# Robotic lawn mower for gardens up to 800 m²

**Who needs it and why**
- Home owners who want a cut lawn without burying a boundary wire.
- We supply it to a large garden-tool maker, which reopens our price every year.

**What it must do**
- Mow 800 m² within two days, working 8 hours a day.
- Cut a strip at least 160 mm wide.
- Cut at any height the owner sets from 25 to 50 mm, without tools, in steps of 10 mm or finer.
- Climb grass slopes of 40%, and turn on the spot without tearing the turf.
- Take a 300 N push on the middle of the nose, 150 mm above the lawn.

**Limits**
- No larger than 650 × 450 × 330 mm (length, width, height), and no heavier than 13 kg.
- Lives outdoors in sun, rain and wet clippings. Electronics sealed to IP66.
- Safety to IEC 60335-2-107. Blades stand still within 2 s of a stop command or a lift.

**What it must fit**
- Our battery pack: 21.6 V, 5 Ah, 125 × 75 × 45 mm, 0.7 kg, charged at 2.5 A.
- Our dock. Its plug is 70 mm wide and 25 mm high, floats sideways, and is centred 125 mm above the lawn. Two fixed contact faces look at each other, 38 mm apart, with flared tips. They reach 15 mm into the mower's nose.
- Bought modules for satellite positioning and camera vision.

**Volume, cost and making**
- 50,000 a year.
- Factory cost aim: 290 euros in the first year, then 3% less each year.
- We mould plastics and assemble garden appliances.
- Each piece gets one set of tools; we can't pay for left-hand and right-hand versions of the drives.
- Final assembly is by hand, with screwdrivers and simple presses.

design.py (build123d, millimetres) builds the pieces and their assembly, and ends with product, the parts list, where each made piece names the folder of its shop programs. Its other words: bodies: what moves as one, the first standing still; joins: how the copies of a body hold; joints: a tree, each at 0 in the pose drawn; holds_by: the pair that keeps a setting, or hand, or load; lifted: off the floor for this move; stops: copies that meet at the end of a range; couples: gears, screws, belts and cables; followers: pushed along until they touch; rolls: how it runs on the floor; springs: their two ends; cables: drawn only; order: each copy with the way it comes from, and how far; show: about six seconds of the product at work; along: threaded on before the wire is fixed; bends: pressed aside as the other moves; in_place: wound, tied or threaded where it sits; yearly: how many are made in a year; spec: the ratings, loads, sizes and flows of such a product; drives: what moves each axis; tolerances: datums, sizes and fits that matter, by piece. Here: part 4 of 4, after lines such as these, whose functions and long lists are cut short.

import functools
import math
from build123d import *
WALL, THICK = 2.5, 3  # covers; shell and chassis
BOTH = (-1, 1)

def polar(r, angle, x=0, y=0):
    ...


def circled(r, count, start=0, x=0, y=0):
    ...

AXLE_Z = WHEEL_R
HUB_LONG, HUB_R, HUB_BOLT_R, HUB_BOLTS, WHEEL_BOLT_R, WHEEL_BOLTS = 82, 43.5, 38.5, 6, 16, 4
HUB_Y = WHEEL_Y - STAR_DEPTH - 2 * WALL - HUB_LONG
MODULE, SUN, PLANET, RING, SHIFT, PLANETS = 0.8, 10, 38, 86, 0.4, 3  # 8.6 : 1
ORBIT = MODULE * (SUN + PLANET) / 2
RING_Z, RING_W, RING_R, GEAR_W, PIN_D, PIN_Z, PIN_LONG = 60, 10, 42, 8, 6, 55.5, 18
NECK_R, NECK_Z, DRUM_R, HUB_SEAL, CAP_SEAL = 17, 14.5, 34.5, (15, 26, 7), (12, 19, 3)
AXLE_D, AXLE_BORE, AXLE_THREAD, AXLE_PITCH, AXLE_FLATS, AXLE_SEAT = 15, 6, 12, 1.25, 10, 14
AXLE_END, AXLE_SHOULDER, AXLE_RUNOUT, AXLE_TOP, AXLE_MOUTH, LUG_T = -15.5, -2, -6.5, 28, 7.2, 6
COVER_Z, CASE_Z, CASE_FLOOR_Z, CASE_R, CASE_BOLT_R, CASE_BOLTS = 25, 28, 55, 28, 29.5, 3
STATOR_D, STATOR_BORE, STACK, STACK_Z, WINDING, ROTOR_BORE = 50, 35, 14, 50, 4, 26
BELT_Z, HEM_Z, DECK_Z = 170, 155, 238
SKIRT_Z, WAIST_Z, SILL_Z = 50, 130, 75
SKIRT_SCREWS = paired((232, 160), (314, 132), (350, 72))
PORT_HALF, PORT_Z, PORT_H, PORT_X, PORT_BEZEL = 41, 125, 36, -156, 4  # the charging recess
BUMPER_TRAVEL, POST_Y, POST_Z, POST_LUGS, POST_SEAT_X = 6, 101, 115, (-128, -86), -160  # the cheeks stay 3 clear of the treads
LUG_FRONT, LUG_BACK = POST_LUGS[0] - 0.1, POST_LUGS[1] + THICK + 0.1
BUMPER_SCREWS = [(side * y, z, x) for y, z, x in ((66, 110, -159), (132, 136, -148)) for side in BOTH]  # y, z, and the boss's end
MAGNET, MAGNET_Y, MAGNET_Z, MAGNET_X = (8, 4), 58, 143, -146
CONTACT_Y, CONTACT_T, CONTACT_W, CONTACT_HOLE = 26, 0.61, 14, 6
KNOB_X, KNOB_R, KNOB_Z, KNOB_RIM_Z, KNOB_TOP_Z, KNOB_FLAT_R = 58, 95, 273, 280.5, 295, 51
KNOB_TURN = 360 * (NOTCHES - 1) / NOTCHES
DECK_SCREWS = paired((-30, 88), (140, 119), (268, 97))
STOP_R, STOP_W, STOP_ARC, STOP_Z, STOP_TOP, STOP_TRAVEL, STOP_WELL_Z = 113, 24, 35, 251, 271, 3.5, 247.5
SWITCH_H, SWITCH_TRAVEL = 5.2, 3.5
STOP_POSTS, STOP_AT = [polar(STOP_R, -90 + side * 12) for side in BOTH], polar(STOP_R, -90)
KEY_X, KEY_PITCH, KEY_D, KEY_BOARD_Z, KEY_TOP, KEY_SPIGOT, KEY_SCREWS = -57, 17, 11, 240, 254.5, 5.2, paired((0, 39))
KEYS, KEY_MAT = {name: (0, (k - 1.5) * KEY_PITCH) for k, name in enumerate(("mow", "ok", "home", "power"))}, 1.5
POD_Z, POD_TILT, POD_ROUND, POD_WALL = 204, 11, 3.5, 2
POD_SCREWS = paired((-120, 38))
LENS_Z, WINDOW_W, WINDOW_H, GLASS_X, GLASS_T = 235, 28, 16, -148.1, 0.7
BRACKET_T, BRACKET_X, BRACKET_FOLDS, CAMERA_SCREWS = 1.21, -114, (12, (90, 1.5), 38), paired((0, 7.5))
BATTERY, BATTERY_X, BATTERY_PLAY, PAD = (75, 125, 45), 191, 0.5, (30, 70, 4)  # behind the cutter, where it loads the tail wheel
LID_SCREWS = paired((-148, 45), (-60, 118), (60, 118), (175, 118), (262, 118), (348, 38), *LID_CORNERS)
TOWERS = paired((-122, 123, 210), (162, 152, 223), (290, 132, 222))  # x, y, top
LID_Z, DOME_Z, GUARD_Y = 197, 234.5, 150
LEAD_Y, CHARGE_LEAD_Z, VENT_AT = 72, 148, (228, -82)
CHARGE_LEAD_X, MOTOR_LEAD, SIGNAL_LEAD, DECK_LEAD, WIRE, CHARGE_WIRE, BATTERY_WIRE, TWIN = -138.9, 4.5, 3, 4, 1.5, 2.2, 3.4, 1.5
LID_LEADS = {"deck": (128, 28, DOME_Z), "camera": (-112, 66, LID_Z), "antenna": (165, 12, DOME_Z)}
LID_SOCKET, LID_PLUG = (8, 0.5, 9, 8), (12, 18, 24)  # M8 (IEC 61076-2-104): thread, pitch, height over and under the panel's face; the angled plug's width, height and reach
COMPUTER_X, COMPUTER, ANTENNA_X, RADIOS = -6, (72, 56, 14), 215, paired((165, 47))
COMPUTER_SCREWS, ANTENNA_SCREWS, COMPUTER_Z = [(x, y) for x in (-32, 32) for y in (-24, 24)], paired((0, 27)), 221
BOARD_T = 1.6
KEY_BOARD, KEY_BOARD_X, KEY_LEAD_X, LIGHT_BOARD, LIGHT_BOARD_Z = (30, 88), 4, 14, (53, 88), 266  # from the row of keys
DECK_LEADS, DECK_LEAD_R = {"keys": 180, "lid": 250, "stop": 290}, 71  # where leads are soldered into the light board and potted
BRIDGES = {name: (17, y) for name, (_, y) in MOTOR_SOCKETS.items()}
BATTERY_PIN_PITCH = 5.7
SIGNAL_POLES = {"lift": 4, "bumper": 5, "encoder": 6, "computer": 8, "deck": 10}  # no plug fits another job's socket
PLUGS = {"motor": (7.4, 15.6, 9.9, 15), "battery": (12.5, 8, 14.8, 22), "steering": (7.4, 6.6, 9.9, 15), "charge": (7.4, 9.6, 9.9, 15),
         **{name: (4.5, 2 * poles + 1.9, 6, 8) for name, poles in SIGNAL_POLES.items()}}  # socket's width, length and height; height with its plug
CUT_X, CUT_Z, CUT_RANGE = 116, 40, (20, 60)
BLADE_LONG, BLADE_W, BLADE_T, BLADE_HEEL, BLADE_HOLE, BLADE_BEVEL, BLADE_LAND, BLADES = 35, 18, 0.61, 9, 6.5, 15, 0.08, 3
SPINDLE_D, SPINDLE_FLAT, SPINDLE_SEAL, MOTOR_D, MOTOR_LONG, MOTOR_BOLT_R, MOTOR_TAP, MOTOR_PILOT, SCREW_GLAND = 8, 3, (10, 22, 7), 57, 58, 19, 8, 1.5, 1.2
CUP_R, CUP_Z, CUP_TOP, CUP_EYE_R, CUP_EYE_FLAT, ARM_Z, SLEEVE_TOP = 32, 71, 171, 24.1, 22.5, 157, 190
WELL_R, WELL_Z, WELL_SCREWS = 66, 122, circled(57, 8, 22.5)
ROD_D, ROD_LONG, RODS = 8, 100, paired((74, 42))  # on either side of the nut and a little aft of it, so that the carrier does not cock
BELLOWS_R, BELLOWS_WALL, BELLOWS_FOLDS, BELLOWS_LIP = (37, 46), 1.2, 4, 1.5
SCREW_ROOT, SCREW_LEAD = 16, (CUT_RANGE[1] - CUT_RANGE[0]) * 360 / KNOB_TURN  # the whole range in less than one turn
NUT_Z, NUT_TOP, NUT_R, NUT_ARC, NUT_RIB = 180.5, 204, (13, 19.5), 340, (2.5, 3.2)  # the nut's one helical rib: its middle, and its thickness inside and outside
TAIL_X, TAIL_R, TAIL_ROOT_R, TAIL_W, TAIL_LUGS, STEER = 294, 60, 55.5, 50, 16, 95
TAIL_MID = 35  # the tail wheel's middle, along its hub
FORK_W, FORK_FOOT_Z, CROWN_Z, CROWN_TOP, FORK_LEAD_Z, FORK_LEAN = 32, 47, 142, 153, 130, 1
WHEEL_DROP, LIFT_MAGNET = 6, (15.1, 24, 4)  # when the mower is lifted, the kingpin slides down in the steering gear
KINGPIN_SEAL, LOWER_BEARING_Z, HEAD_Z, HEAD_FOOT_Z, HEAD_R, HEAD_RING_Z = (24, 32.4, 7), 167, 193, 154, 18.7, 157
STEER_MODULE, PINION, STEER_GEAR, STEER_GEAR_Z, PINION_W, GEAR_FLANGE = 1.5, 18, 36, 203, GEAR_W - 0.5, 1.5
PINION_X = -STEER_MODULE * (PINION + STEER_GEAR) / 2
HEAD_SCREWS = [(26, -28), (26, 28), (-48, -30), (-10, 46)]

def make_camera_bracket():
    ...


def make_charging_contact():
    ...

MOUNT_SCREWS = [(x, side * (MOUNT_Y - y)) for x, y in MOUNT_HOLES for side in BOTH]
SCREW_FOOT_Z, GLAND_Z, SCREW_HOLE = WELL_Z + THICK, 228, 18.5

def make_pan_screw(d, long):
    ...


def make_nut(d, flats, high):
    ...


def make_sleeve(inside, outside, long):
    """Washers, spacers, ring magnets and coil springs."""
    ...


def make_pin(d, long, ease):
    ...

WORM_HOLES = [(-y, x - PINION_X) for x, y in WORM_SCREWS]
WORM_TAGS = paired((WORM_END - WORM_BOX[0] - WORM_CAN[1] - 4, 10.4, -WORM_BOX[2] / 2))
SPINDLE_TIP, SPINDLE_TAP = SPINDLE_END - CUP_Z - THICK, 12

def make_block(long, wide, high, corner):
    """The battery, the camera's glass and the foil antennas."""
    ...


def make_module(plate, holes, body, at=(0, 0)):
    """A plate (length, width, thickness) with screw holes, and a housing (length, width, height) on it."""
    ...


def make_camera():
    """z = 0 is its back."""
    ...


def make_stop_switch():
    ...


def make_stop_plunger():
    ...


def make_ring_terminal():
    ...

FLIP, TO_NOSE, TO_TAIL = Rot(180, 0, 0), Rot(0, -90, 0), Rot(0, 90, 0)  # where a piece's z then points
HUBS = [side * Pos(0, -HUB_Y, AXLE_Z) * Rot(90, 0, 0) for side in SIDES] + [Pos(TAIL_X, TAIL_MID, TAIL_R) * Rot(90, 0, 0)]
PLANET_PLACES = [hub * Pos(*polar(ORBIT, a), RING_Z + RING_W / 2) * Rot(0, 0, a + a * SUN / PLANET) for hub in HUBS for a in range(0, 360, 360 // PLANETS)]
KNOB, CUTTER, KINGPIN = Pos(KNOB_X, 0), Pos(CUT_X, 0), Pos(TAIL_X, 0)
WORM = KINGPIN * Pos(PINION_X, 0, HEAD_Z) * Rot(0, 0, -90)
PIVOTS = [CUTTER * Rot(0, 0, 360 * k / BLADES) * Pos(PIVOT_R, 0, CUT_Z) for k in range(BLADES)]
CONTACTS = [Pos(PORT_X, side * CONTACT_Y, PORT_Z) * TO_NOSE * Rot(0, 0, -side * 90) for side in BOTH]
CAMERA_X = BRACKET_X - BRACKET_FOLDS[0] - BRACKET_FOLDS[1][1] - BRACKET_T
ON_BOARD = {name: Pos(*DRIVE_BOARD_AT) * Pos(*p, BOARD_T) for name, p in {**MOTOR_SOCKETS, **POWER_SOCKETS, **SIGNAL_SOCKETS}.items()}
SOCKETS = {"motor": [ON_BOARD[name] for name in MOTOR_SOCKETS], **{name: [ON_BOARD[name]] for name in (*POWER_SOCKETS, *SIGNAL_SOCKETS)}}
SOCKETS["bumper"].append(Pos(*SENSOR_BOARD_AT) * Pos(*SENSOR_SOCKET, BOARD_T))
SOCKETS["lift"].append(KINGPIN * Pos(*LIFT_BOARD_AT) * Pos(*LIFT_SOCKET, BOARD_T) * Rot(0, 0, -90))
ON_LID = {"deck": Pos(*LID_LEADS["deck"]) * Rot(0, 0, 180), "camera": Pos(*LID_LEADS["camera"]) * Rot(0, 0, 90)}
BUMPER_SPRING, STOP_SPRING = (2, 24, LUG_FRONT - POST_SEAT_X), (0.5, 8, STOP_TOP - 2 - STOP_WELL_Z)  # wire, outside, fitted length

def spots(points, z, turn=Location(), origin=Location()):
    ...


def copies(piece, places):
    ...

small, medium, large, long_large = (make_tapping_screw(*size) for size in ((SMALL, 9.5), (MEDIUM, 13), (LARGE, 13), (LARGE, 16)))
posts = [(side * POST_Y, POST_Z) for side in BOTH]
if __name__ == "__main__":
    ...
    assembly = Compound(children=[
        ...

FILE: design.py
        Pos(COMPUTER_X, 0, COMPUTER_Z) * FLIP * make_module((*COMPUTER[:2], BOARD_T), COMPUTER_SCREWS, (COMPUTER[0], 38, COMPUTER[2])),  # Computer-1
        *copies(small, spots(COMPUTER_SCREWS, COMPUTER_Z - BOARD_T, FLIP, Pos(COMPUTER_X, 0))),  # Computer screw
        Pos(ANTENNA_X, 0, DOME_Z) * make_module((44, 64, 2), ANTENNA_SCREWS, (44, 44, 16)),  # Satellite antenna-1
        *copies(small, spots(ANTENNA_SCREWS, DOME_Z + 2, origin=Pos(ANTENNA_X, 0))),  # Antenna screw
        *copies(make_block(50, 14, 0.5, 1), spots(RADIOS, DOME_Z - WALL, FLIP)),  # Radio antenna
        Pos(BRACKET_X, 0, POD_Z - BRACKET_T) * Rot(0, 0, 180) * make_camera_bracket(),  # Camera bracket-1
        Pos(CAMERA_X, 0, LENS_Z) * TO_NOSE * make_camera(),  # Camera-1
        *copies(make_pan_screw(2, 5), [Pos(CAMERA_X + BRACKET_T, y, LENS_Z) * TO_TAIL for _, y in CAMERA_SCREWS]),  # Camera screw
        Pos(GLASS_X, 0, LENS_Z) * TO_NOSE * make_block(WINDOW_H, WINDOW_W, GLASS_T, 2),  # Camera glass-1
        *copies(medium, spots(POD_SCREWS, POD_Z - BRACKET_T, FLIP)),  # Pod screw
        *copies(medium, spots(DECK_SCREWS, DECK_Z - THICK, FLIP)),  # Deck screw
        *copies(large, [Pos(x, y, z - THICK) * FLIP for x, y, z in TOWERS]),  # Shell screw
        *copies(long_large, spots(SKIRT_SCREWS, WAIST_Z, FLIP)),  # Skirt screw
        KNOB * Pos(*STOP_AT, STOP_WELL_Z) * make_stop_switch(),  # Stop switch-1
        KNOB * Pos(*STOP_AT, STOP_WELL_Z - 1) * make_stop_plunger(),  # Stop plunger-1
        KNOB * Pos(*STOP_AT, STOP_WELL_Z - WALL) * FLIP * make_nut(12, 14, 3),  # Stop switch nut-1
        *copies(make_sleeve(STOP_SPRING[1] - 2 * STOP_SPRING[0], *STOP_SPRING[1:]), spots(STOP_POSTS, STOP_WELL_Z, origin=KNOB)),  # Stop spring
        *copies(make_sleeve(3.2, 9, 0.8), spots(STOP_POSTS, STOP_WELL_Z - WALL, FLIP, KNOB)),  # Stop washer
        *copies(small, spots(STOP_POSTS, STOP_WELL_Z - WALL - 0.8, FLIP, KNOB)),  # Stop screw
        *copies(medium, [Pos(x + WALL, y, z) * TO_TAIL for y, z, x in BUMPER_SCREWS]),  # Bumper screw
        *copies(make_sleeve(BUMPER_SPRING[1] - 2 * BUMPER_SPRING[0], *BUMPER_SPRING[1:]), [Pos(POST_SEAT_X, *p) * TO_TAIL for p in posts]),  # Bumper spring
        *copies(make_sleeve(5.3, 15, 1), [Pos(LUG_BACK, *p) * TO_TAIL for p in posts]),  # Post washer
        *copies(large, [Pos(LUG_BACK + 1, *p) * TO_TAIL for p in posts]),  # Post screw
        *copies(make_pin(*MAGNET, 0.2), [Pos(MAGNET_X, side * MAGNET_Y, MAGNET_Z) * TO_NOSE for side in BOTH]),  # Bumper magnet
        *copies(make_charging_contact(), [contact * Pos(-CONTACT_HOLE, 0) for contact in CONTACTS]),  # Charging contact
        *copies(make_pan_screw(3, 8), [contact * Pos(0, 0, CONTACT_T) for contact in CONTACTS]),  # Contact screw
        *copies(make_ring_terminal(), [contact * Pos(0, 0, -WALL) * Rot(0, 0, side * 90) * FLIP for side, contact in zip(BOTH, CONTACTS)]),  # Ring terminal
        *copies(make_sleeve(3.2, 7, 0.6), [contact * Pos(0, 0, -WALL - 0.75) * FLIP for contact in CONTACTS]),  # Contact washer
        *copies(make_nut(3, 5.5, 2.4), [contact * Pos(0, 0, -WALL - 1.35) * FLIP for contact in CONTACTS]),  # Contact nut
    ])


# ---------------------------------------------------------------- the product

GREY, BLACK, DARK, ORANGE, CAST = "#b9c0c9 plastic", "#202020 plastic", "#2a2a28 plastic", "#ff6a1e plastic", "aluminium"
MADE = {  # material, finish
    "Shell": ("ASA", GREY), "Skirt": ("PP", DARK), "Deck": ("ASA", "#2d333a plastic"), "Camera pod": ("ASA", GREY), "Bumper frame": ("ASA", GREY), "Bumper": ("ASA", DARK),
    "Height knob": ("ASA", "#8a939c plastic"), "Light ring": ("PC", "#3040ff plastic"), "Stop button": ("ASA", "#e03030 plastic"), "Keypad": ("silicone", "#3a4048 rubber"), "Key potting": ("silicone", "clear"), "Light potting": ("silicone", "clear"),
    "Tread": ("TPU", ORANGE), "Wheel core": ("PA6-GF30", BLACK), "Wheel face": ("ASA", BLACK), "Tail rim": ("PA6-GF30", BLACK), "Tail tyre": ("TPU", ORANGE),
    "Hub axle": ("stainless steel 303", "stainless steel"), "Motor cover": ("aluminium A380", CAST), "Motor case": ("aluminium A380", CAST), "Rotor hub": ("aluminium A380", CAST),
    "Sun shaft": ("steel C45", "steel"), "Planet": ("acetal (POM)", "white plastic"), "Planet carrier": ("aluminium A380", CAST), "Ring gear": ("sintered steel", "steel"),
    "Hub drum": ("aluminium A380", CAST), "Hub cap": ("aluminium A380", CAST), "Axle mount": ("aluminium A380", CAST),
    "Fork": ("aluminium A380", CAST), "Lead cover": ("PA6-GF30", BLACK), "Kingpin": ("stainless steel 303", "stainless steel"), "Steering head": ("PA6-GF30", BLACK), "Steering gear": ("PA6", "white plastic"), "Steering pinion": ("acetal (POM)", "white plastic"),
    "Height screw": ("acetal (POM)", "white plastic"), "Detent spring": ("stainless spring steel 301", "stainless steel"), "Motor carrier": ("PP-GF30", BLACK), "Bellows": ("rubber EPDM", "black rubber"),
    "Upper clamp ring": ("PP-GF30", BLACK), "Blade guard": ("aluminium A380", CAST), "Disc hub": ("aluminium A380", CAST), "Blade disc": ("PA6-GF30", BLACK),
    "Blade": ("stainless steel 420", "stainless steel"), "Blade screw": ("stainless steel 304", "stainless steel"),
    "Tub": ("PP-GF30", DARK), "Lid": ("PC", DARK), "Lid seal": ("silicone", "white rubber"), "Battery pad": ("foam", "black foam"),
    "Drive board": ("FR4", "green"), "Sensor board": ("FR4", "green"), "Key board": ("FR4", "green"), "Light board": ("FR4", "green"), "Lift board": ("FR4", "green"),
    "Camera bracket": ("stainless steel 304", "stainless steel"), "Charging contact": ("phosphor bronze", "nickel"), "Bumper spring": ("stainless steel 304", "stainless steel"), "Stop spring": ("stainless steel 304", "stainless steel"),
    "Hub band": ("rubber EPDM", "black rubber"),
}
STANDARD = {  # screws, set screws and axle nuts in metal threads get a locking compound
    "TAPPING 2.9x9.5": ("Angle sensor screw", "Detent screw", "Drive board screw", "Sensor board screw", "Lift board screw", "Key board screw", "Light ring screw", "Computer screw", "Antenna screw", "Stop screw"),
    "TAPPING 3.5x13": ("Clamp ring screw", "Lid screw", "Pod screw", "Deck screw", "Bumper screw"),
    "TAPPING 4.2x13": ("Head screw", "Shell screw", "Post screw", "Knob screw"), "TAPPING 4.2x16": ("Mount screw", "Skirt screw"),
    "ISO7380 M4x8": ("Steering motor screw", "Disc screw"), "ISO7380 M4x10": ("Tail wheel screw",), "ISO7380 M4x12": ("Wheel screw", "Cutter motor screw", "Spindle screw"), "ISO7380 M5x16": ("Fork screw",),
    "ISO4762 M3x20": ("Hub screw",), "ISO10642 M3x10": ("Case screw",), "ISO7045 M2x5": ("Camera screw",), "ISO7045 M3x8": ("Contact screw", "Lead cover screw"), "ISO4032 M3": ("Contact nut",),
    "ISO4026 M5x6": ("Fork set screw",), "ISO4035 M12x1.25": ("Axle nut",), "ISO2338 6x18": ("Planet pin",), "ISO2338 8x100": ("Guide rod",),
    "INSERT M4x6": ("Disc insert",), "MAGNET 8x4": ("Bumper magnet",), "ORING 4x1.5": ("Motor O-ring",), "ORING 13x2": ("Screw O-ring",), "ORING 37x2.4": ("Head O-ring",),
    **{f"BEARING {code}": (f"{name} bearing inner", f"{name} bearing outer") for name, code in (("Rotor", "696"), ("Sun", "686"), ("Drum", "6902"), ("Kingpin", "6804"))},
}


def unit(name, material, finish, grams, **more):
    return {"bought": name, "material": material, "finish": finish, "grams": grams, **more}


def tapped(d, pitch, points, z0, z1, male=False):
    return [{"male": male, "d": d, "pitch": pitch, "from": [*p, z0], "to": [*p, z1]} for p in points]


WHEEL_MOTOR = "frameless torque motor 50 x 14, bore 26, 0.42 N m, wound for 24 V 2.4 A, Hall sensors"
STEERING_MOTOR = "steering gear motor 24 V 0.6 A, worm stage, 60 rpm, 1 N m, D shaft 8 mm"
CUTTER_MOTOR = "brushless motor 24 V 60 W, 0.2 N m at 2800 rpm, 57 x 58, Hall sensors, D shaft with a tapped end"
STOP_SWITCH = "sealed push switch 12 mm, travel 3.5, break contact that opens within 0.7, 36 V 2 A, IP67, with a potted lead"
UNITS = {
    "Stator stack": unit(WHEEL_MOTOR, "laminated silicon steel", "steel", 69.3), "Stator windings": unit(WHEEL_MOTOR, "copper, potted", "copper", 43),
    "Magnet rotor": unit(WHEEL_MOTOR, "steel ring with neodymium magnets", "nickel", 48.8), "Hall board": unit(WHEEL_MOTOR, "copper wire in ptfe, glass-epoxy board", "green", 2),
    "Steering motor": unit(STEERING_MOTOR, "zinc alloy", "zinc alloy", 390, threads=tapped(4, 0.7, WORM_HOLES, 0, -6)), "Steering motor shaft": unit(STEERING_MOTOR, "steel", "steel", 18.7),
    "Cutter motor": unit(CUTTER_MOTOR, "steel", "blackened steel", 450, threads=tapped(4, 0.7, circled(MOTOR_BOLT_R, 3), 0, MOTOR_TAP)),
    "Cutter spindle": unit(CUTTER_MOTOR, "steel", "steel", 41, threads=tapped(4, 0.7, [(0, 0)], SPINDLE_TIP, SPINDLE_TIP + SPINDLE_TAP)),
    "Cap bearing inner": unit("BEARING 6801 2RS", "bearing steel", "steel", 1.8), "Cap bearing outer": unit("BEARING 6801 2RS", "bearing steel", "steel", 4.4),
    "Hub seal": unit("rotary shaft seal 15 x 26 x 7, type A, nbr", "rubber", "black rubber", 5.5), "Spindle seal": unit("rotary shaft seal 10 x 22 x 7, type A, nbr", "rubber", "black rubber", 5),
    "Kingpin seal": unit("rotary shaft seal 24 x 32 x 7, type A, nbr", "rubber", "black rubber", 5.5), "Cap seal": unit("rotary shaft seal 12 x 19 x 3, type G, nbr", "rubber", "black rubber", 1),
    "Wave spring": unit("wave spring washer for a 12 mm shaft, 12.2 x 15 x 0.25, three waves", "spring steel", "blackened spring steel", 0.1, flexible=True),
    "Sealing washer": unit("nylon sealing washer M3, 3.2 x 6 x 0.5", "PA6", "white plastic", 0.02),
    "Circlip": unit("shaft circlip DIN 471 15 x 1, groove 14.3 x 1.1", "spring steel", "blackened spring steel", 0.7),
    "Stop washer": unit("large washer ISO7093 M3, 9 x 0.8", "stainless steel 304", "stainless steel", 0.35), "Spindle washer": unit("large washer ISO7093 M4, 12 x 1", "stainless steel 304", "stainless steel", 0.8),
    **{name: unit("large washer ISO7093 M5, 15 x 1", "stainless steel 304", "stainless steel", 1.2) for name in ("Post washer", "Knob washer")},
    "Contact washer": unit("conical spring washer DIN 6796 M3, 7 x 0.6", "stainless steel 304", "stainless steel", 0.15),
    "Encoder magnet": unit("ring magnet 32 x 23 x 4, magnetised across, neodymium", "neodymium", "nickel", 11.7),
    "Lift magnet": unit("ring magnet 24 x 15 x 4, magnetised along its axis, ferrite", "ferrite", "#303030 plastic", 5.3),
    "Angle sensor": unit("off-axis magnetic angle encoder module 3.3 V, absolute 14 bit", "glass-epoxy board", "green", 2),
    "Lid grommet": unit("sealing grommet for an 8 mm hole, 8 x 3, 2.5 mm panel, EPDM", "rubber", "black rubber", 0.4),
    "Tub grommet": unit("sealing grommet for an 8 mm hole, 8 x 4.5, 3 mm panel, EPDM", "rubber", "black rubber", 0.4),
    "Charge grommet": unit("sealing grommet for an 8 mm hole, two 2.2 mm wires, 3 mm panel, EPDM", "rubber", "black rubber", 0.4),
    "Axle bush": unit("sealing sleeve for a 6 mm bore and a 4.5 mm cable, silicone", "silicone", "white rubber", 0.1),
    "Lead bush": unit("push-in sealing bush for an 8 mm bore and a 4.5 mm cable, EPDM", "rubber", "black rubber", 0.5),
    "Vent": unit("snap-in pressure vent for a 12 mm hole, ePTFE membrane, IP67", "PA6", BLACK, 1.2),
    "Battery": unit("lithium-ion battery pack 21.6 V 5 Ah, 6S2P, with protection board, 25 A fuse, thermistor and a lead of 2 x 2.5 mm2", "lithium-ion cells", "#2a6fd0 plastic", 700),
    "Computer": unit("vision and RTK computer module 5 V 4 W with LTE, Wi-Fi, shield and heat spreader", "aluminium", CAST, 75),
    "Satellite antenna": unit("dual-band GNSS patch antenna 3.3 V, 44 x 44, screw mount, sealed to IP66", "ceramic", BLACK, 60),
    "Key switch": unit("sealed tactile switch 6 x 6 x 5, IP67", "PA6", BLACK, 0.3),
    "Radio antenna": unit("self-adhesive foil antenna for LTE and Wi-Fi, 50 x 14", "polyimide", BLACK, 0.6),
    "Camera": unit("sealed camera module 3.3 V, 140 degree lens, 20 x 20", "aluminium", BLACK, 9, threads=tapped(2, 0.4, CAMERA_SCREWS, 0, 4.5)),
    "Camera glass": unit("cover glass 28 x 16 x 0.7", "glass", "clear", 0.8),
    "Stop switch": unit(STOP_SWITCH, "stainless steel 304", "stainless steel", 5, threads=tapped(12, 0.75, [(0, 0)], 0, -12, True)), "Stop plunger": unit(STOP_SWITCH, "stainless steel 304", "stainless steel", 0.8),
    "Stop switch nut": unit("panel nut M12 x 0.75, 14 across flats", "nickel brass", "nickel", 1.1, threads=tapped(12, 0.75, [(0, 0)], 0, 3)),
    "Motor bridge": unit("DRV8332 three-phase motor driver, 50 V 8 A, HSSOP-36", "epoxy and copper", BLACK, 2),
    "Heat sink": unit("self-adhesive finned heat sink 25 x 25 x 15", "aluminium", CAST, 9),
    "Ring terminal": unit("insulated ring lug for M3, 0.75 mm2", "copper, tinned", "tin", 0.5),
    "Lid socket nut": unit("panel nut M8 x 0.5, 11 across flats", "nickel brass", "nickel", 1.1, threads=tapped(*LID_SOCKET[:2], [(0, 0)], 0, 2.5)),
}
for name, poles in (("deck", 12), ("camera", 8)):
    UNITS[f"Lid {name} socket"] = unit(f"M8 panel socket with O-ring and potted lead, {poles} poles, IP67", "nickel brass", "nickel", 6, threads=tapped(*LID_SOCKET[:2], [(0, 0)], 0, 2 - LID_SOCKET[3], True))
    UNITS[f"Lid {name} plug"] = unit(f"M8 angled snap-in plug, moulded on its lead, {poles} poles, IP67", "TPU", BLACK, 4)
CONNECTORS = {"motor": ("Micro-Fit 3.0", 8, 8.5, 1.6), "battery": ("Mega-Fit", 2, 23, 2.5), "steering": ("Micro-Fit 3.0", 2, 8.5, 0.6), "charge": ("Micro-Fit 3.0", 4, 8.5, 0.9),
              **{name: ("JST PH", poles, 2, round(0.07 * poles, 2)) for name, poles in SIGNAL_POLES.items()}}  # series, poles, amperes, grams
for name, (series, poles, amperes, grams) in CONNECTORS.items():
    for part, kind in (("socket", "board socket"), ("plug", "crimp plug")):
        UNITS[f"{name.capitalize()} {part}"] = unit(f"{series} {kind}, {poles} poles, {amperes} A", "PA6", "white plastic" if name in SIGNAL_POLES else BLACK, grams)
PIECES = {name: {"folder": name.lower().replace(" ", "_"), "material": material, "finish": finish} for name, (material, finish) in MADE.items()}
PIECES |= {name: {"folder": "centre_cap", "material": "ASA", "finish": finish} for name, finish in (("Wheel cap", BLACK), ("Knob cap", "#4a4f55 plastic"))}
PIECES |= {name: {"bought": size} for size, names in STANDARD.items() for name in names} | UNITS
for name in ("Wheel", "Tail wheel", "Hub", "Fork", "Fork set", "Cutter motor", "Spindle", "Disc"):  # these stand in wet grass
    PIECES[f"{name} screw"]["finish"] = "zinc flake steel"
PIECES["Detent spring"]["flexible"] = True
PIECES["Hub axle"]["threads"] = tapped(AXLE_THREAD, AXLE_PITCH, [(0, 0)], AXLE_END, AXLE_RUNOUT, True)


def each(name, count, group=1):
    """The copies of a piece, or those of its n-th group of count."""
    return [f"{name}-{count * (group - 1) + k + 1}" for k in range(count)]


def nth(k, *names):
    return [f"{name}-{k}" for name in names]


def bearing(name, k=1):
    return nth(k, f"{name} bearing inner", f"{name} bearing outer")


def put(names, way, travel, **more):
    return {"put": names if isinstance(names, list) else [names], "from": list(way), "travel": travel, **more}


def group(name, first, *steps):
    return {"group": name, "steps": [{"put": first if isinstance(first, list) else [first]}, *steps]}


ABOVE, BELOW, AHEAD, AFT, LEFT, RIGHT = (0, 0, 1), (0, 0, -1), (-1, 0, 0), (1, 0, 0), (0, -1, 0), (0, 1, 0)
DRIVES = {1: "left", 2: "right", 3: "tail"}


def hub_fixed(k):
    return [*nth(k, "Hub axle", "Motor cover", "Motor case", "Stator stack", "Stator windings", "Hall board", "Rotor bearing outer", "Sun bearing outer", "Planet carrier", "Wave spring", "Drum bearing inner", "Cap bearing inner", "Axle nut", "Axle bush"),
            *each("Case screw", CASE_BOLTS, k), *each("Planet pin", PLANETS, k)]


def hub_bodies(k, side):
    drum = [*nth(k, "Hub drum", "Hub cap", "Hub band", "Ring gear", "Drum bearing outer", "Cap bearing outer", "Hub seal", "Cap seal"), *each("Hub screw", HUB_BOLTS, k), *each("Sealing washer", HUB_BOLTS, k)]
    wheel = [*nth(1, "Tail rim", "Tail tyre"), *each("Tail wheel screw", WHEEL_BOLTS)] if side == "tail" else [*nth(k, "Tread", "Wheel core", "Wheel face", "Wheel cap"), *each("Wheel screw", WHEEL_BOLTS, k)]
    return {f"{side} wheel": drum + wheel, f"{side} rotor": nth(k, "Magnet rotor", "Rotor hub", "Sun shaft", "Rotor bearing inner", "Sun bearing inner"),
            **{f"{side} planet {n + 1}": [copy] for n, copy in enumerate(each("Planet", PLANETS, k))}}


def hub_joins(k):
    # The axle is knurled into its cover. The drum bearing's inner ring stands still and is only a push fit, sprung against a shoulder
    pairs = [("Hub axle", "Motor cover", "press"), ("Axle bush", "Hub axle", "press"), ("Stator stack", "Motor case", "glue"), ("Magnet rotor", "Rotor hub", "glue"), ("Sun shaft", "Rotor hub", "press"), ("Hub seal", "Hub drum", "press"),
             ("Rotor bearing outer", "Motor case", "press"), ("Sun bearing outer", "Motor case", "glue"), ("Rotor bearing inner", "Sun shaft", "press"), ("Sun bearing inner", "Sun shaft", "press"),
             ("Drum bearing outer", "Hub drum", "press"), ("Cap bearing outer", "Hub cap", "press"), ("Drum bearing inner", "Hub axle", "press"), ("Cap seal", "Hub cap", "press"), ("Hall board", "Motor cover", "glue")]
    return [[*nth(k, a, b), how] for a, b, how in pairs] + [[pin, host, "press"] for pin in each("Planet pin", PLANETS, k) for host in nth(k, "Motor case", "Planet carrier")]


def hinge(name, on, place, axis, **more):
    return {"name": name, "type": "hinge", "on": on, "moves": name, "at": list(place.position), "axis": list(axis), **more}


def hub_joints(k, side):
    on = "fork" if side == "tail" else "frame"
    planets = [hinge(f"{side} planet {n + 1}", on, PLANET_PLACES[PLANETS * (k - 1) + n], LEFT) for n in range(PLANETS)]
    return [hinge(f"{side} wheel", on, HUBS[k - 1] * Pos(0, 0, TAIL_MID), LEFT), hinge(f"{side} rotor", on, HUBS[k - 1] * Pos(0, 0, STACK_Z), LEFT), *planets]


def hub_couples(k, side):
    planets = each("Planet", PLANETS, k)
    return [*({"follows": f"{side} planet {n + 1}", "drive": f"{side} wheel", "ratio": RING / PLANET, "between": [copy, f"Ring gear-{k}"]} for n, copy in enumerate(planets)),
            {"follows": f"{side} rotor", "drive": f"{side} planet 1", "ratio": -PLANET / SUN, "between": [f"Sun shaft-{k}", planets[0]]}]


def hub_steps(k, side):
    out, back = (RIGHT, LEFT) if side == "right" else (LEFT, RIGHT)
    return [
        group(f"{side} axle", f"Motor cover-{k}", put(f"Hub axle-{k}", back, 12), put(f"Axle bush-{k}", back, 14)),
        group(f"{side} drum", f"Hub drum-{k}", put(bearing("Drum", k), out, 50), put(f"Hub seal-{k}", back, 12)),
        group(f"{side} cap", f"Hub cap-{k}", put(bearing("Cap", k), back, 16), put(f"Cap seal-{k}", out, 6)),
        group(f"{side} sun", f"Sun shaft-{k}", put(bearing("Sun", k), back, 28)),  # each bearing is pressed by the ring that is tight
        group(f"{side} hub", f"Motor case-{k}", put(f"@{side} sun", back, 45), put(bearing("Rotor", k), back, 24), put(f"Rotor hub-{k}", back, 30),
              put(nth(k, "Stator stack", "Stator windings", "Hall board", "Magnet rotor"), back, 32), put(f"@{side} axle", back, 18), put(each("Case screw", CASE_BOLTS, k), back, 14),
              put(each("Planet pin", PLANETS, k), out, 18), put(each("Planet", PLANETS, k), out, 18), put(f"Planet carrier-{k}", out, 18), put(f"Wave spring-{k}", out, 18), put(f"@{side} drum", back, 80),
              put(f"Ring gear-{k}", out, 32), put(f"Hub band-{k}", out, 30), put(f"@{side} cap", out, 24), put(each("Sealing washer", HUB_BOLTS, k), out, 16), put(each("Hub screw", HUB_BOLTS, k), out, 36)),
    ]


def lead(d, finish, *corners, bend=3.5):
    """A cable through corners (x, y, z), each rounded to a radius of so many diameters; a body's name says what carries the corners after it."""
    body, path = "frame", []
    for corner in corners:
        body = corner if isinstance(corner, str) else body
        path += [] if isinstance(corner, str) else [(body, Vector(*corner))]
    ways = [(b - a).normalized() for (_, a), (_, b) in zip(path, path[1:])]
    through = [(*path[0], ways[0])]
    for (body, p), a, b in zip(path[1:], ways, ways[1:]):
        half = math.radians(a.get_angle(b)) / 2
        reach, bulge = bend * d * math.tan(half), bend * d * (1 / math.cos(half) - 1)
        through += [(body, p - a * reach, a), (body, p + (b - a).normalized() * bulge, (a + b).normalized()), (body, p + b * reach, b)]
    through.append((*path[-1], ways[-1]))
    return {"d": d, "finish": finish, "through": [[body, [round(v, 2) for v in p], [round(v, 3) for v in way]] for body, p, way in through]}


def plugged(name, loop, dx=0, dy=0):
    """The last two corners of a lead: down from the height of its loop into its plug on the drive board."""
    x, y, z = ON_BOARD[name].position
    return (x + dx, y + dy, loop), (x + dx, y + dy, z + PLUGS.get(name, PLUGS["motor"])[3])


def through_lid(name, *heights):
    return [(*LID_LEADS[name][:2], z) for z in heights]


def soldered(name, turn):
    """The last two corners of a lead: up from the height of its turn into the light board."""
    return [(*polar(DECK_LEAD_R, DECK_LEADS[name], KNOB_X), z) for z in (turn, LIGHT_BOARD_Z)]


def connectors(part, names=tuple(SOCKETS)):
    return [copy for name in names for copy in each(f"{name.capitalize()} {part}", len(SOCKETS[name]))]


LEAD, RED, COMPUTER_MID, COMPUTER_SIDE = "black rubber", "red plastic", COMPUTER_Z - 9, 19
STOP_X, STOP_Y = KNOB_X + STOP_AT[0], STOP_AT[1]
SENSOR_PLUG, LIFT_PLUG = ((SOCKETS[name][1] * Pos(0, 0, PLUGS[name][3])).position for name in ("bumper", "lift"))
DECK_PLUG, CAMERA_PLUG = ((place * Pos(LID_PLUG[2], 0, LID_PLUG[1] - 4.5)).position for place in ON_LID.values())
SOCKET_TAIL = LID_SOCKET[3] + 3
TERMINAL_X, CHARGE_LOOP_X, CHARGE_LOOP_Z = PORT_X + WALL + 2.15, -167, 152  # over the recess, each charging wire makes a loop that rolls with the bumper
CABLES = [
    *(lead(MOTOR_LEAD, LEAD, (0, side * (HUB_Y + NECK_Z), AXLE_Z), (0, side * LEAD_Y, AXLE_Z), (0, side * LEAD_Y, 200), *plugged(name, 200)) for side, name in ((-1, "left wheel"), (1, "right wheel"))),
    lead(MOTOR_LEAD, LEAD, "fork", (TAIL_X, TAIL_MID - NECK_Z, TAIL_R), (TAIL_X, 66, TAIL_R), (TAIL_X, 56, FORK_LEAD_Z), (TAIL_X, 0, FORK_LEAD_Z), "frame", (TAIL_X, 0, 238.5), (268, -8, 238.5), (242, -58, 214), (214, -78, 198),
         (80, -72, 192), (0, -52, 197), *plugged("tail wheel", 197), bend=3),
    lead(MOTOR_LEAD, LEAD, "carrier", (CUT_X, 14, CUP_Z + THICK + MOTOR_LONG), (CUT_X, 14, 205), "frame", (76, 26, 216), (20, 34, 199), *plugged("cutter", 199)),
    *(lead(BATTERY_WIRE, finish, (BATTERY_X - BATTERY[0] / 2, -54 + 2 * side, 196), (60, -56 + 2 * side, 196), (-2 + 1.4 * side, -30 + 1.8 * side, 201), *plugged("battery", 201, side * BATTERY_PIN_PITCH / 2)) for side, finish in zip(BOTH, (RED, LEAD))),
    *(lead(WIRE, finish, (TAIL_X + PINION_X + y, -x + 2, HEAD_Z + z + 1.4), (TAIL_X + PINION_X + y, -x + 2, 188 + way * 1.2), (200, 90, 190 + way * 1.2), (-50, 90, 190 + way * 1.2), *plugged("steering", 190 + way * 1.2, way * 1.5))
      for (x, y, z), way, finish in zip(WORM_TAGS, BOTH, (RED, LEAD))),
    lead(SIGNAL_LEAD, LEAD, (TAIL_X, -32, HEAD_Z + 6), (TAIL_X, -66, HEAD_Z + 6), (220, -86, 180), (60, -82, 180), (-10, -51, 183), (-85, -51, 187), *plugged("encoder", 187)),
    lead(SIGNAL_LEAD, LEAD, tuple(LIFT_PLUG), (LIFT_PLUG.X, LIFT_PLUG.Y, 236), (268, 24, 236), (240, 54, 216), (210, 76, 198), (60, 78, 184), (-10, 48, 184), (-50, 45, 188), *plugged("lift", 187)),
    *(lead(CHARGE_WIRE, finish, "bumper", (TERMINAL_X, side * CONTACT_Y, PORT_Z + 15), (TERMINAL_X, side * CONTACT_Y, CHARGE_LOOP_Z), (CHARGE_LOOP_X, side * CONTACT_Y, CHARGE_LOOP_Z),
           "frame", (CHARGE_LOOP_X, side * TWIN, CHARGE_LEAD_Z), (-122, side * TWIN, CHARGE_LEAD_Z), (-132.5, 13 + 2 * side, 163), (-132.5, 13 + 2 * side, 190), *plugged("charge", 190, 0, side * 1.5)) for side, finish in zip(BOTH, (RED, LEAD))),

    lead(SIGNAL_LEAD, LEAD, tuple(SENSOR_PLUG), (SENSOR_PLUG.X, SENSOR_PLUG.Y, 151), (-132.5, -44, 162), (-132.5, -44, 187), *plugged("bumper", 187)),
    # Only these two leads join the lid to the tub; they reach with the lid held 100 above its seat.
    lead(SIGNAL_LEAD, LEAD, (12, 12, COMPUTER_Z - COMPUTER[2]), (12, 12, 155), (-16, 13, 155), (-16, 13, 193), (-52, 13, 193), (-98, -58, 191.5), *plugged("computer", 187)),
    lead(DECK_LEAD, LEAD, *through_lid("deck", DOME_Z - SOCKET_TAIL, 206), (134, 68, 206), (20, 62, 206), (-30, 42, 206), (-75, 24, 191), *plugged("deck", 190)),
    lead(SIGNAL_LEAD, LEAD, *through_lid("camera", LID_Z - SOCKET_TAIL, 175), (-90, 66, 175), (-86, 62, 191), (-70, 52, 203), (-56, 12, COMPUTER_MID), (COMPUTER_X - COMPUTER[0] / 2, 12, COMPUTER_MID), bend=3),
    lead(SIGNAL_LEAD, LEAD, (ANTENNA_X - 22, 12, 247.5), *through_lid("antenna", 247.5, 218), (110, -14, 222), (68, -29, 218), (20, -34, COMPUTER_MID), (20, -COMPUTER_SIDE, COMPUTER_MID)),
    *(lead(1.1, LEAD, (x - 25, y, DOME_Z - WALL - 0.6), (100, y * 1.15, 226), (60, y * 1.15, 221), (8, y * 0.85, COMPUTER_MID + 3), (8, math.copysign(COMPUTER_SIDE, y), COMPUTER_MID + 3)) for x, y in RADIOS),
    # Only these two join the shell to the lid; they reach with the shell held 120 above its seat.
    lead(SIGNAL_LEAD, LEAD, (CAMERA_X, 0, LENS_Z), (-118, 0, LENS_Z), (-102, 0, 200.3), (-99, 70, 200.3), (-88, 118, 208), (CAMERA_PLUG.X, 118, CAMERA_PLUG.Z), tuple(CAMERA_PLUG), bend=3),
    lead(DECK_LEAD, LEAD, tuple(DECK_PLUG), (2, DECK_PLUG.Y, DECK_PLUG.Z), (2, -36, DECK_PLUG.Z), *soldered("lid", DECK_PLUG.Z)),
    lead(SIGNAL_LEAD, LEAD, (KEY_X + KEY_LEAD_X, 0, KEY_BOARD_Z - 1.5), (-36, 0, 237), *soldered("keys", 237)),
    lead(SIGNAL_LEAD, LEAD, (STOP_X, STOP_Y, STOP_WELL_Z - 23), (STOP_X, STOP_Y, 210), (66, -92, 216), *soldered("stop", 246)),
]
LID_SEALS, LID_SOCKETS = ["Lid grommet-1", "Vent-2"], [f"Lid {name} socket-1" for name in ON_LID]
SENSOR_BOARDS = {"bumper": "Sensor", "lift": "Lift"}  # each has the second socket of its kind
DRIVE_SOCKETS, DRIVE_PLUGS = ([c for c in connectors(part) if c not in nth(2, *(f"{name.capitalize()} {part}" for name in SENSOR_BOARDS))] for part in ("socket", "plug"))
STOP_SEATS = [(KNOB_X + x, y) for x, y in STOP_POSTS]
DISC_AXIS = CUTTER * Pos(0, 0, CUP_Z)

product = {
    "name": "Three-wheel-drive robotic lawn mower",
    "yearly": 50000,
    "pieces": PIECES,
    "bodies": {
        "frame": ["Tub-1"],
        "steering": [*nth(1, "Steering gear", "Encoder magnet"), *each("Kingpin bearing inner", 2)],
        "fork": [*nth(1, "Fork", "Fork set screw", "Fork screw", "Lead cover", "Kingpin", "Circlip", "Lift magnet"), *each("Lead cover screw", 2), *each("Lead bush", 2), *hub_fixed(3)],
        "pinion": nth(1, "Steering pinion", "Steering motor shaft"),
        **{name: parts for k, side in DRIVES.items() for name, parts in hub_bodies(k, side).items()},
        "knob": nth(1, "Height knob", "Knob cap", "Knob screw", "Knob washer", "Height screw", "Screw O-ring"),
        "carrier": [*nth(1, "Motor carrier", "Blade guard", "Cutter motor", "Spindle seal"), *each("Cutter motor screw", 3), *each("Motor O-ring", 3)],
        "disc": [*nth(1, "Cutter spindle", "Disc hub", "Spindle washer", "Spindle screw", "Blade disc"), *each("Disc screw", 3), *each("Disc insert", BLADES), *each("Blade screw", BLADES)],
        **{f"blade {k}": [f"Blade-{k}"] for k in range(1, BLADES + 1)},
        "bumper": [*nth(1, "Bumper frame", "Bumper"), *each("Bumper screw", 4), *(c for name in ("Post washer", "Post screw", "Bumper magnet", "Charging contact", "Contact screw", "Ring terminal", "Contact washer", "Contact nut") for c in each(name, 2))],
        "stop": ["Stop button-1", *each("Stop washer", 2), *each("Stop screw", 2)],
        "plunger": ["Stop plunger-1"],
    },
    "joins": [
        *(join for k in DRIVES for join in hub_joins(k)),
        *([*nth(k, "Tread", "Wheel core"), "overmould"] for k in (1, 2)), ["Tail tyre-1", "Tail rim-1", "overmould"],
        *([*nth(k, "Wheel cap", "Wheel face"), "snap"] for k in (1, 2)), ["Knob cap-1", "Height knob-1", "snap"],
        *([ring, "Steering head-1", "press"] for ring in (*each("Kingpin bearing outer", 2), "Kingpin seal-1")), *([ring, "Steering gear-1", "press"] for ring in each("Kingpin bearing inner", 2)),
        ["Kingpin-1", "Fork-1", "press"], ["Lift magnet-1", "Kingpin-1", "glue"],
        ["Lead bush-1", "Kingpin-1", "press"], ["Lead bush-2", "Fork-1", "press"], ["Circlip-1", "Kingpin-1", "snap"], ["Encoder magnet-1", "Steering gear-1", "glue"], ["Steering pinion-1", "Steering motor shaft-1", "press"],
        *([rod, "Tub-1", "press"] for rod in each("Guide rod", 2)),  # also shut in by the lid
        ["Spindle seal-1", "Blade guard-1", "press"], *([insert, "Blade disc-1", "press"] for insert in each("Disc insert", BLADES)),  # the inserts' knurls are melted in
        *([grommet, "Lid-1", "snap"] for grommet in LID_SEALS), *([grommet, "Tub-1", "snap"] for grommet in (*each("Tub grommet", 2), "Charge grommet-1", "Vent-1")),
        ["Battery pad-1", "Battery-1", "glue"], ["Camera glass-1", "Camera pod-1", "glue"], *([foil, "Lid-1", "glue"] for foil in each("Radio antenna", 2)),
        *([magnet, "Bumper frame-1", "glue"] for magnet in each("Bumper magnet", 2)),
        *([*nth(k + 1, "Heat sink", "Motor bridge"), "glue"] for k in range(len(BRIDGES))),
        *([part, "Drive board-1", "solder"] for part in (*each("Motor bridge", len(BRIDGES)), *DRIVE_SOCKETS)),
        *([f"{name.capitalize()} socket-2", f"{board_name} board-1", "solder"] for name, board_name in SENSOR_BOARDS.items()),
        *([switch, "Key board-1", "solder"] for switch in each("Key switch", len(KEYS))), *([f"{name} potting-1", f"{name} board-1", "overmould"] for name in ("Key", "Light")),
        *([plug, socket, "press"] for plug, socket in zip(connectors("plug"), connectors("socket"))), *([*nth(1, f"Lid {name} plug", f"Lid {name} socket"), "press"] for name in ON_LID),  # keyed plugs, held by their own catches
    ],
    "joints": [
        hinge("steering", "frame", KINGPIN * Pos(0, 0, HEAD_Z), ABOVE, range=[-STEER, STEER]),
        {"name": "wheel drop", "type": "slide", "on": "steering", "moves": "fork", "at": [TAIL_X, 0, HEAD_Z], "axis": list(BELOW), "range": [0, WHEEL_DROP], "holds_by": "load", "lifted": True},
        hinge("pinion", "frame", WORM, ABOVE),
        *(joint for k, side in DRIVES.items() for joint in hub_joints(k, side)),
        hinge("knob", "frame", KNOB * Pos(0, 0, GLAND_Z), ABOVE, range=[-KNOB_TURN / 2, KNOB_TURN / 2], holds_by=["Detent spring-1", "Height knob-1"]),
        {"name": "height", "type": "slide", "on": "frame", "moves": "carrier", "at": [*RODS[0], ARM_Z], "axis": list(ABOVE), "range": [z - CUT_Z for z in CUT_RANGE]},
        hinge("disc", "carrier", DISC_AXIS, ABOVE),
        *(hinge(f"blade {k + 1}", "disc", pivot, ABOVE, slack=True) for k, pivot in enumerate(PIVOTS)),
        {"name": "bumper", "type": "slide", "on": "frame", "moves": "bumper", "at": [LUG_FRONT, POST_Y, POST_Z], "axis": list(AFT), "range": [0, BUMPER_TRAVEL]},
        {"name": "stop", "type": "slide", "on": "frame", "moves": "stop", "at": [*STOP_SEATS[0], STOP_WELL_Z], "axis": list(BELOW), "range": [0, STOP_TRAVEL]},  # it may also rock 3 degrees
        {"name": "plunger", "type": "slide", "on": "frame", "moves": "plunger", "at": [STOP_X, STOP_Y, STOP_WELL_Z], "axis": list(BELOW), "range": [0, SWITCH_TRAVEL]},
    ],
    "stops": [
        {"joint": "height", "at": CUT_RANGE[0] - CUT_Z, "between": ["Motor carrier-1", "Tub-1"]}, {"joint": "height", "at": CUT_RANGE[1] - CUT_Z, "between": ["Motor carrier-1", "Lid-1"]},
        *({"joint": "knob", "at": side * KNOB_TURN / 2, "between": ["Height knob-1", "Deck-1"]} for side in BOTH),
        {"joint": "wheel drop", "at": 0, "between": ["Kingpin-1", "Kingpin bearing inner-1"]}, {"joint": "wheel drop", "at": WHEEL_DROP, "between": ["Circlip-1", "Steering gear-1"]},
        {"joint": "bumper", "at": 0, "between": ["Post washer-1", "Tub-1"]}, {"joint": "bumper", "at": BUMPER_TRAVEL, "between": ["Bumper frame-1", "Tub-1"]},
        {"joint": "stop", "at": 0, "between": ["Stop washer-1", "Deck-1"]}, {"joint": "stop", "at": STOP_TRAVEL, "between": ["Stop button-1", "Deck-1"]},
    ],
    "couples": [
        *(couple for k, side in DRIVES.items() for couple in hub_couples(k, side)),
        {"follows": "pinion", "drive": "steering", "ratio": -STEER_GEAR / PINION, "between": ["Steering pinion-1", "Steering gear-1"]},
        {"follows": "height", "drive": "knob", "ratio": -SCREW_LEAD / 360, "between": ["Motor carrier-1", "Height screw-1"]},
    ],
    "followers": [{"joint": "plunger", "between": ["Stop plunger-1", "Stop button-1"], "toward": -1}],
    "bends": [["Detent spring-1", "Height knob-1"]],
    "springs": [
        *({"copy": f"Bumper spring-{k + 1}", "from": ["bumper", [POST_SEAT_X, side * POST_Y, POST_Z]], "to": ["frame", [LUG_FRONT, side * POST_Y, POST_Z]]} for k, side in enumerate(BOTH)),
        *({"copy": f"Stop spring-{k + 1}", "from": ["frame", [*p, STOP_WELL_Z]], "to": ["stop", [*p, STOP_WELL_Z + STOP_SPRING[2]]]} for k, p in enumerate(STOP_SEATS)),
        {"copy": "Bellows-1", "from": ["frame", [CUT_X, 0, WELL_Z]], "to": ["carrier", [CUT_X, 0, CUP_Z - BELLOWS_LIP]]},  # a boot that only follows the carrier
    ],
    "rolls": {"along": list(AHEAD), "wheels": [["left wheel", "Tread-1"], ["right wheel", "Tread-2"], ["tail wheel", "Tail tyre-1"]]},
    "drives": [
        *({"joint": f"{side} wheel", "by": nth(k, "Stator stack", "Magnet rotor"), **({"rated": 1.2, "peak": 2.5, "speed": 565} if side == "tail" else {"rated": 2.8, "peak": 5, "speed": 270})} for k, side in DRIVES.items()),
        {"joint": "steering", "by": ["Steering motor-1", "Steering motor shaft-1"], "rated": 1.9, "peak": 3.5, "speed": 130},
        {"joint": "disc", "by": ["Cutter motor-1", "Cutter spindle-1"], "rated": 0.2, "peak": 0.3, "speed": 2800 * 6},
    ],
    # Rails: VBAT 21.6 V (18 to 25.2 V) from the battery, 6 A in work and 19 A with every motor at its peak, through a 23 A plug and a 20 A blade fuse;
    #   VMOT from VBAT, precharged and then switched by a 30 A relay (20 A at 28 V DC) whose 12 V coil runs through the stop loop; +12 V 0.3 A for gates and coil and +5 V 1.5 A from step-down converters; +3.3 V 0.3 A from a regulator.
    # The converters hang on battery and dock alike. They start on the power key or the dock, and stay on only while the controller holds them; switched off, the mower draws under 0.1 mA.
    # Charging: 2.5 A from the nose contacts through a fuse, a diode and a switch; a resistor round the switch wakes a pack that has cut off.
    # Three wheel motors (3.7 A peak) and the cutter (5 A peak): a three-phase bridge with a shunt each, on VMOT; one lead each with three phases and five Hall wires.
    # Steering motor (2.5 A stalled): H bridge on VMOT that limits it to 1.15 A, its peak torque; two wires. Angle sensor, bumper sensors and lift sensors: +3.3 V, a lead each.
    # Lift: the tail wheel drops, two Hall sensors see its magnet go, and the controller brakes the disc. Tilt, and so a lifted nose, is sensed on the drive board.
    # Stop switch: opens the relay and tells the controller, which shorts the motors' windings to brake them, and keeps the relay open until two keys are pressed in turn.
    # Keys, stop switch and light ring (+5 V, switched low side) share one lead from the light board to a sealed plug on the lid. Computer: +5 V and a serial line; camera and antennas hang on it.
    # The motor leads go through their grommets before their contacts are pushed into the plugs.
    "cables": CABLES,
    "order": [
        *(step for k, side in DRIVES.items() for step in hub_steps(k, side)),
        *(group(f"{DRIVES[k]} tread", f"Wheel core-{k}", {"put": [f"Tread-{k}"], "in_place": "poured"}) for k in (1, 2)),  # the treads are injection-moulded over their cores
        group("tail tread", "Tail rim-1", {"put": ["Tail tyre-1"], "in_place": "poured"}),
        group("tail wheel", "@tail hub", put("@tail tread", LEFT, 85), put(each("Tail wheel screw", WHEEL_BOLTS), LEFT, 14)),
        group("fork", "Fork-1", put("Kingpin-1", ABOVE, 20), put("Fork set screw-1", AFT, 12), put("Lead bush-2", RIGHT, 12), put("@tail wheel", BELOW, 80), put("Axle nut-3", RIGHT, 14), put("Fork screw-1", LEFT, 24),
              put("Lead cover-1", RIGHT, 16), put(each("Lead cover screw", 2), RIGHT, 36)),
        *(group(f"{DRIVES[k]} drive", f"@{DRIVES[k]} hub", put(f"Axle mount-{k}", ABOVE, 60), put(f"Axle nut-{k}", way, 30)) for k, way in ((1, RIGHT), (2, LEFT))),
        *(group(f"{board_name.lower()} board", f"{board_name} board-1", put(f"{name.capitalize()} socket-2", ABOVE, 10)) for name, board_name in SENSOR_BOARDS.items()),
        group("steering gear", "Steering gear-1", put("Encoder magnet-1", BELOW, 40)),
        group("steering", "Steering head-1", put(bearing("Kingpin", 1), BELOW, 24), put(bearing("Kingpin", 2), ABOVE, 28), put("Kingpin seal-1", BELOW, 12),
              put(nth(1, "Steering motor", "Steering motor shaft"), BELOW, 60), put(each("Steering motor screw", 4), ABOVE, 12), put("Angle sensor-1", ABOVE, 22), put(each("Angle sensor screw", 2), ABOVE, 28),
              put("Steering pinion-1", ABOVE, 20), put("@steering gear", ABOVE, 50), put("@lift board", ABOVE, 10), put(each("Lift board screw", 2), ABOVE, 16)),
        group("cutter", "Motor carrier-1", put(nth(1, "Cutter motor", "Cutter spindle"), ABOVE, 155), put("Height screw-1", ABOVE, 82, lead=SCREW_LEAD, at=[KNOB_X, 0, NUT_Z]), put("Screw O-ring-1", ABOVE, 32)),
        group("guard", "Blade guard-1", put(["Spindle seal-1", *each("Motor O-ring", 3)], ABOVE, 12)),
        group("disc", "Blade disc-1", put(each("Disc insert", BLADES), BELOW, 10), put(each("Blade", BLADES), BELOW, 10), put(each("Blade screw", BLADES), BELOW, 12)),
        group("drive board", "Drive board-1", put([*each("Motor bridge", len(BRIDGES)), *DRIVE_SOCKETS], ABOVE, 10), put(each("Heat sink", len(BRIDGES)), ABOVE, 15)),
        group("lid", "Lid-1", put([*LID_SEALS, *LID_SOCKETS], ABOVE, 14), put(each("Lid socket nut", 2), BELOW, 55), put("Computer-1", BELOW, 45), put(each("Computer screw", 4), BELOW, 45), put(each("Radio antenna", 2), BELOW, 55),
              put("Satellite antenna-1", ABOVE, 25), put(each("Antenna screw", 2), ABOVE, 25), put("Lid seal-1", BELOW, 10)),
        group("battery", "Battery-1", put("Battery pad-1", ABOVE, 12)),
        group("bumper pad", "Bumper-1", put(each("Charging contact", 2), AHEAD, 35), put(each("Contact screw", 2), AHEAD, 40), put(each("Ring terminal", 2), AFT, 20), put(each("Contact washer", 2), AFT, 20), put(each("Contact nut", 2), AFT, 20)),
        group("bumper", "Bumper frame-1", put(each("Bumper magnet", 2), AFT, 10), put("@bumper pad", AHEAD, 90), put(each("Bumper screw", 4), AFT, 40), put(each("Bumper spring", 2), AFT, 80)),
        group("camera", "Camera bracket-1", put("Camera-1", AHEAD, 10), put(each("Camera screw", 2), AFT, 10)),
        group("pod", "Camera pod-1", put("Camera glass-1", AHEAD, 8)),
        group("key board", "Key board-1", put(each("Key switch", len(KEYS)), ABOVE, 10)),
        group("deck", "Deck-1", put(nth(1, "Stop switch", "Stop plunger"), ABOVE, 40), put("Stop switch nut-1", BELOW, 25), put(each("Stop spring", 2), ABOVE, 20), put("Stop button-1", ABOVE, 30), put(each("Stop washer", 2), BELOW, 12),
              put(each("Stop screw", 2), BELOW, 20), put("Keypad-1", BELOW, 20), put("@key board", BELOW, 10), put(each("Key board screw", 2), BELOW, 15), {"put": ["Key potting-1"], "in_place": "poured"},
              put("Light board-1", ABOVE, 15), {"put": ["Light potting-1"], "in_place": "poured"}, put("Light ring-1", ABOVE, 12),
              put(each("Light ring screw", 4), ABOVE, 15), put("Detent spring-1", ABOVE, 10), put("Detent screw-1", ABOVE, 15)),
        group("shell", "Shell-1", put("@pod", BELOW, 110), put("@camera", BELOW, 100), put(each("Pod screw", 2), BELOW, 50), put("@deck", ABOVE, 60), put(each("Deck screw", len(DECK_SCREWS)), BELOW, 80)),
        {"put": ["Tub-1"]},
        put([*each("Tub grommet", 2), "Vent-1"], BELOW, 90), put("Charge grommet-1", AHEAD, 20),
        put("Bellows-1", BELOW, 65), put("Upper clamp ring-1", BELOW, 65), put(each("Clamp ring screw", len(WELL_SCREWS)), BELOW, 75),
        put(each("Guide rod", 2), ABOVE, 100), put("@cutter", ABOVE, 180), put("@guard", BELOW, 25), put(each("Cutter motor screw", 3), BELOW, 50),
        put("Head O-ring-1", ABOVE, 45), put("@steering", ABOVE, 85), put(each("Head screw", len(HEAD_SCREWS)), ABOVE, 45), put("@fork", BELOW, 100), put("Circlip-1", ABOVE, 10), put("Lift magnet-1", ABOVE, 10), put("Lead bush-1", ABOVE, 12),
        put("@bumper", AHEAD, 90), put(each("Post washer", 2), AFT, 8), put(each("Post screw", 2), AFT, 18),
        put(["@left drive"], BELOW, 110), put(["@right drive"], BELOW, 110), put(each("Mount screw", len(MOUNT_SCREWS)), BELOW, 110),
        put("@sensor board", ABOVE, 100), put(each("Sensor board screw", 2), ABOVE, 100), put("Bumper plug-2", ABOVE, 100), put("@drive board", ABOVE, 70), put(each("Drive board screw", 4), ABOVE, 80),
        put("@battery", ABOVE, 100), put([*DRIVE_PLUGS, "Lift plug-2"], ABOVE, 70),
        put("@lid", ABOVE, 75), put(each("Lid screw", len(LID_SCREWS)), ABOVE, 80), put([f"Lid {name} plug-1" for name in ON_LID], ABOVE, 20),
        put("@shell", ABOVE, 110), put(each("Shell screw", len(TOWERS)), BELOW, 170), put("Skirt-1", BELOW, 190), put(each("Skirt screw", len(SKIRT_SCREWS)), BELOW, 110),
        put("Height knob-1", ABOVE, 45), put("Knob washer-1", ABOVE, 45), put("Knob screw-1", ABOVE, 65), put("Knob cap-1", ABOVE, 15),
        *(step for k, way in ((1, LEFT), (2, RIGHT)) for step in (put(f"@{DRIVES[k]} tread", way, 50), put(f"Wheel face-{k}", way, 15), put(each("Wheel screw", WHEEL_BOLTS, k), way, 25), put(f"Wheel cap-{k}", way, 16))),
        put("Disc hub-1", BELOW, 20), put("Spindle washer-1", BELOW, 20), put("Spindle screw-1", BELOW, 30), put("@disc", BELOW, 60), put(each("Disc screw", 3), BELOW, 60),
    ],
    "show": [
        {"move": {"knob": 120}, "seconds": 1.2},
        {"light": True, "seconds": 0.3},
        {"move": {"roll": 600, "disc": 3600}, "seconds": 2.5, "steady": True},
        {"move": {"steering": 90, "disc": 5040}, "seconds": 1},
        {"move": {"steering": 0, "disc": 6480}, "seconds": 1},
        {"move": {"roll": 0, "disc": 9000}, "seconds": 2, "steady": True},
    ],
    # Each motor case is reamed with its own planet carrier and washed before any bearing goes in; the two stay a pair on one pallet.
    "tolerances": {"together": [["Motor case", "Planet carrier"]],
                   "Motor case": {"features": [{"at": [*p, (CASE_FLOOR_Z + RING_Z) / 2], "position": 0.03} for p in circled(ORBIT, PLANETS)]}},  # the planets' centres
    "spec": {"size": [562, 396, 297], "grams": 11700, "volts": 21.6, "ip": 66, "loads": [{"on": "Bumper-1", "newtons": 300, "way": list(AFT), "at": [-180, 0, 150]}]},
}
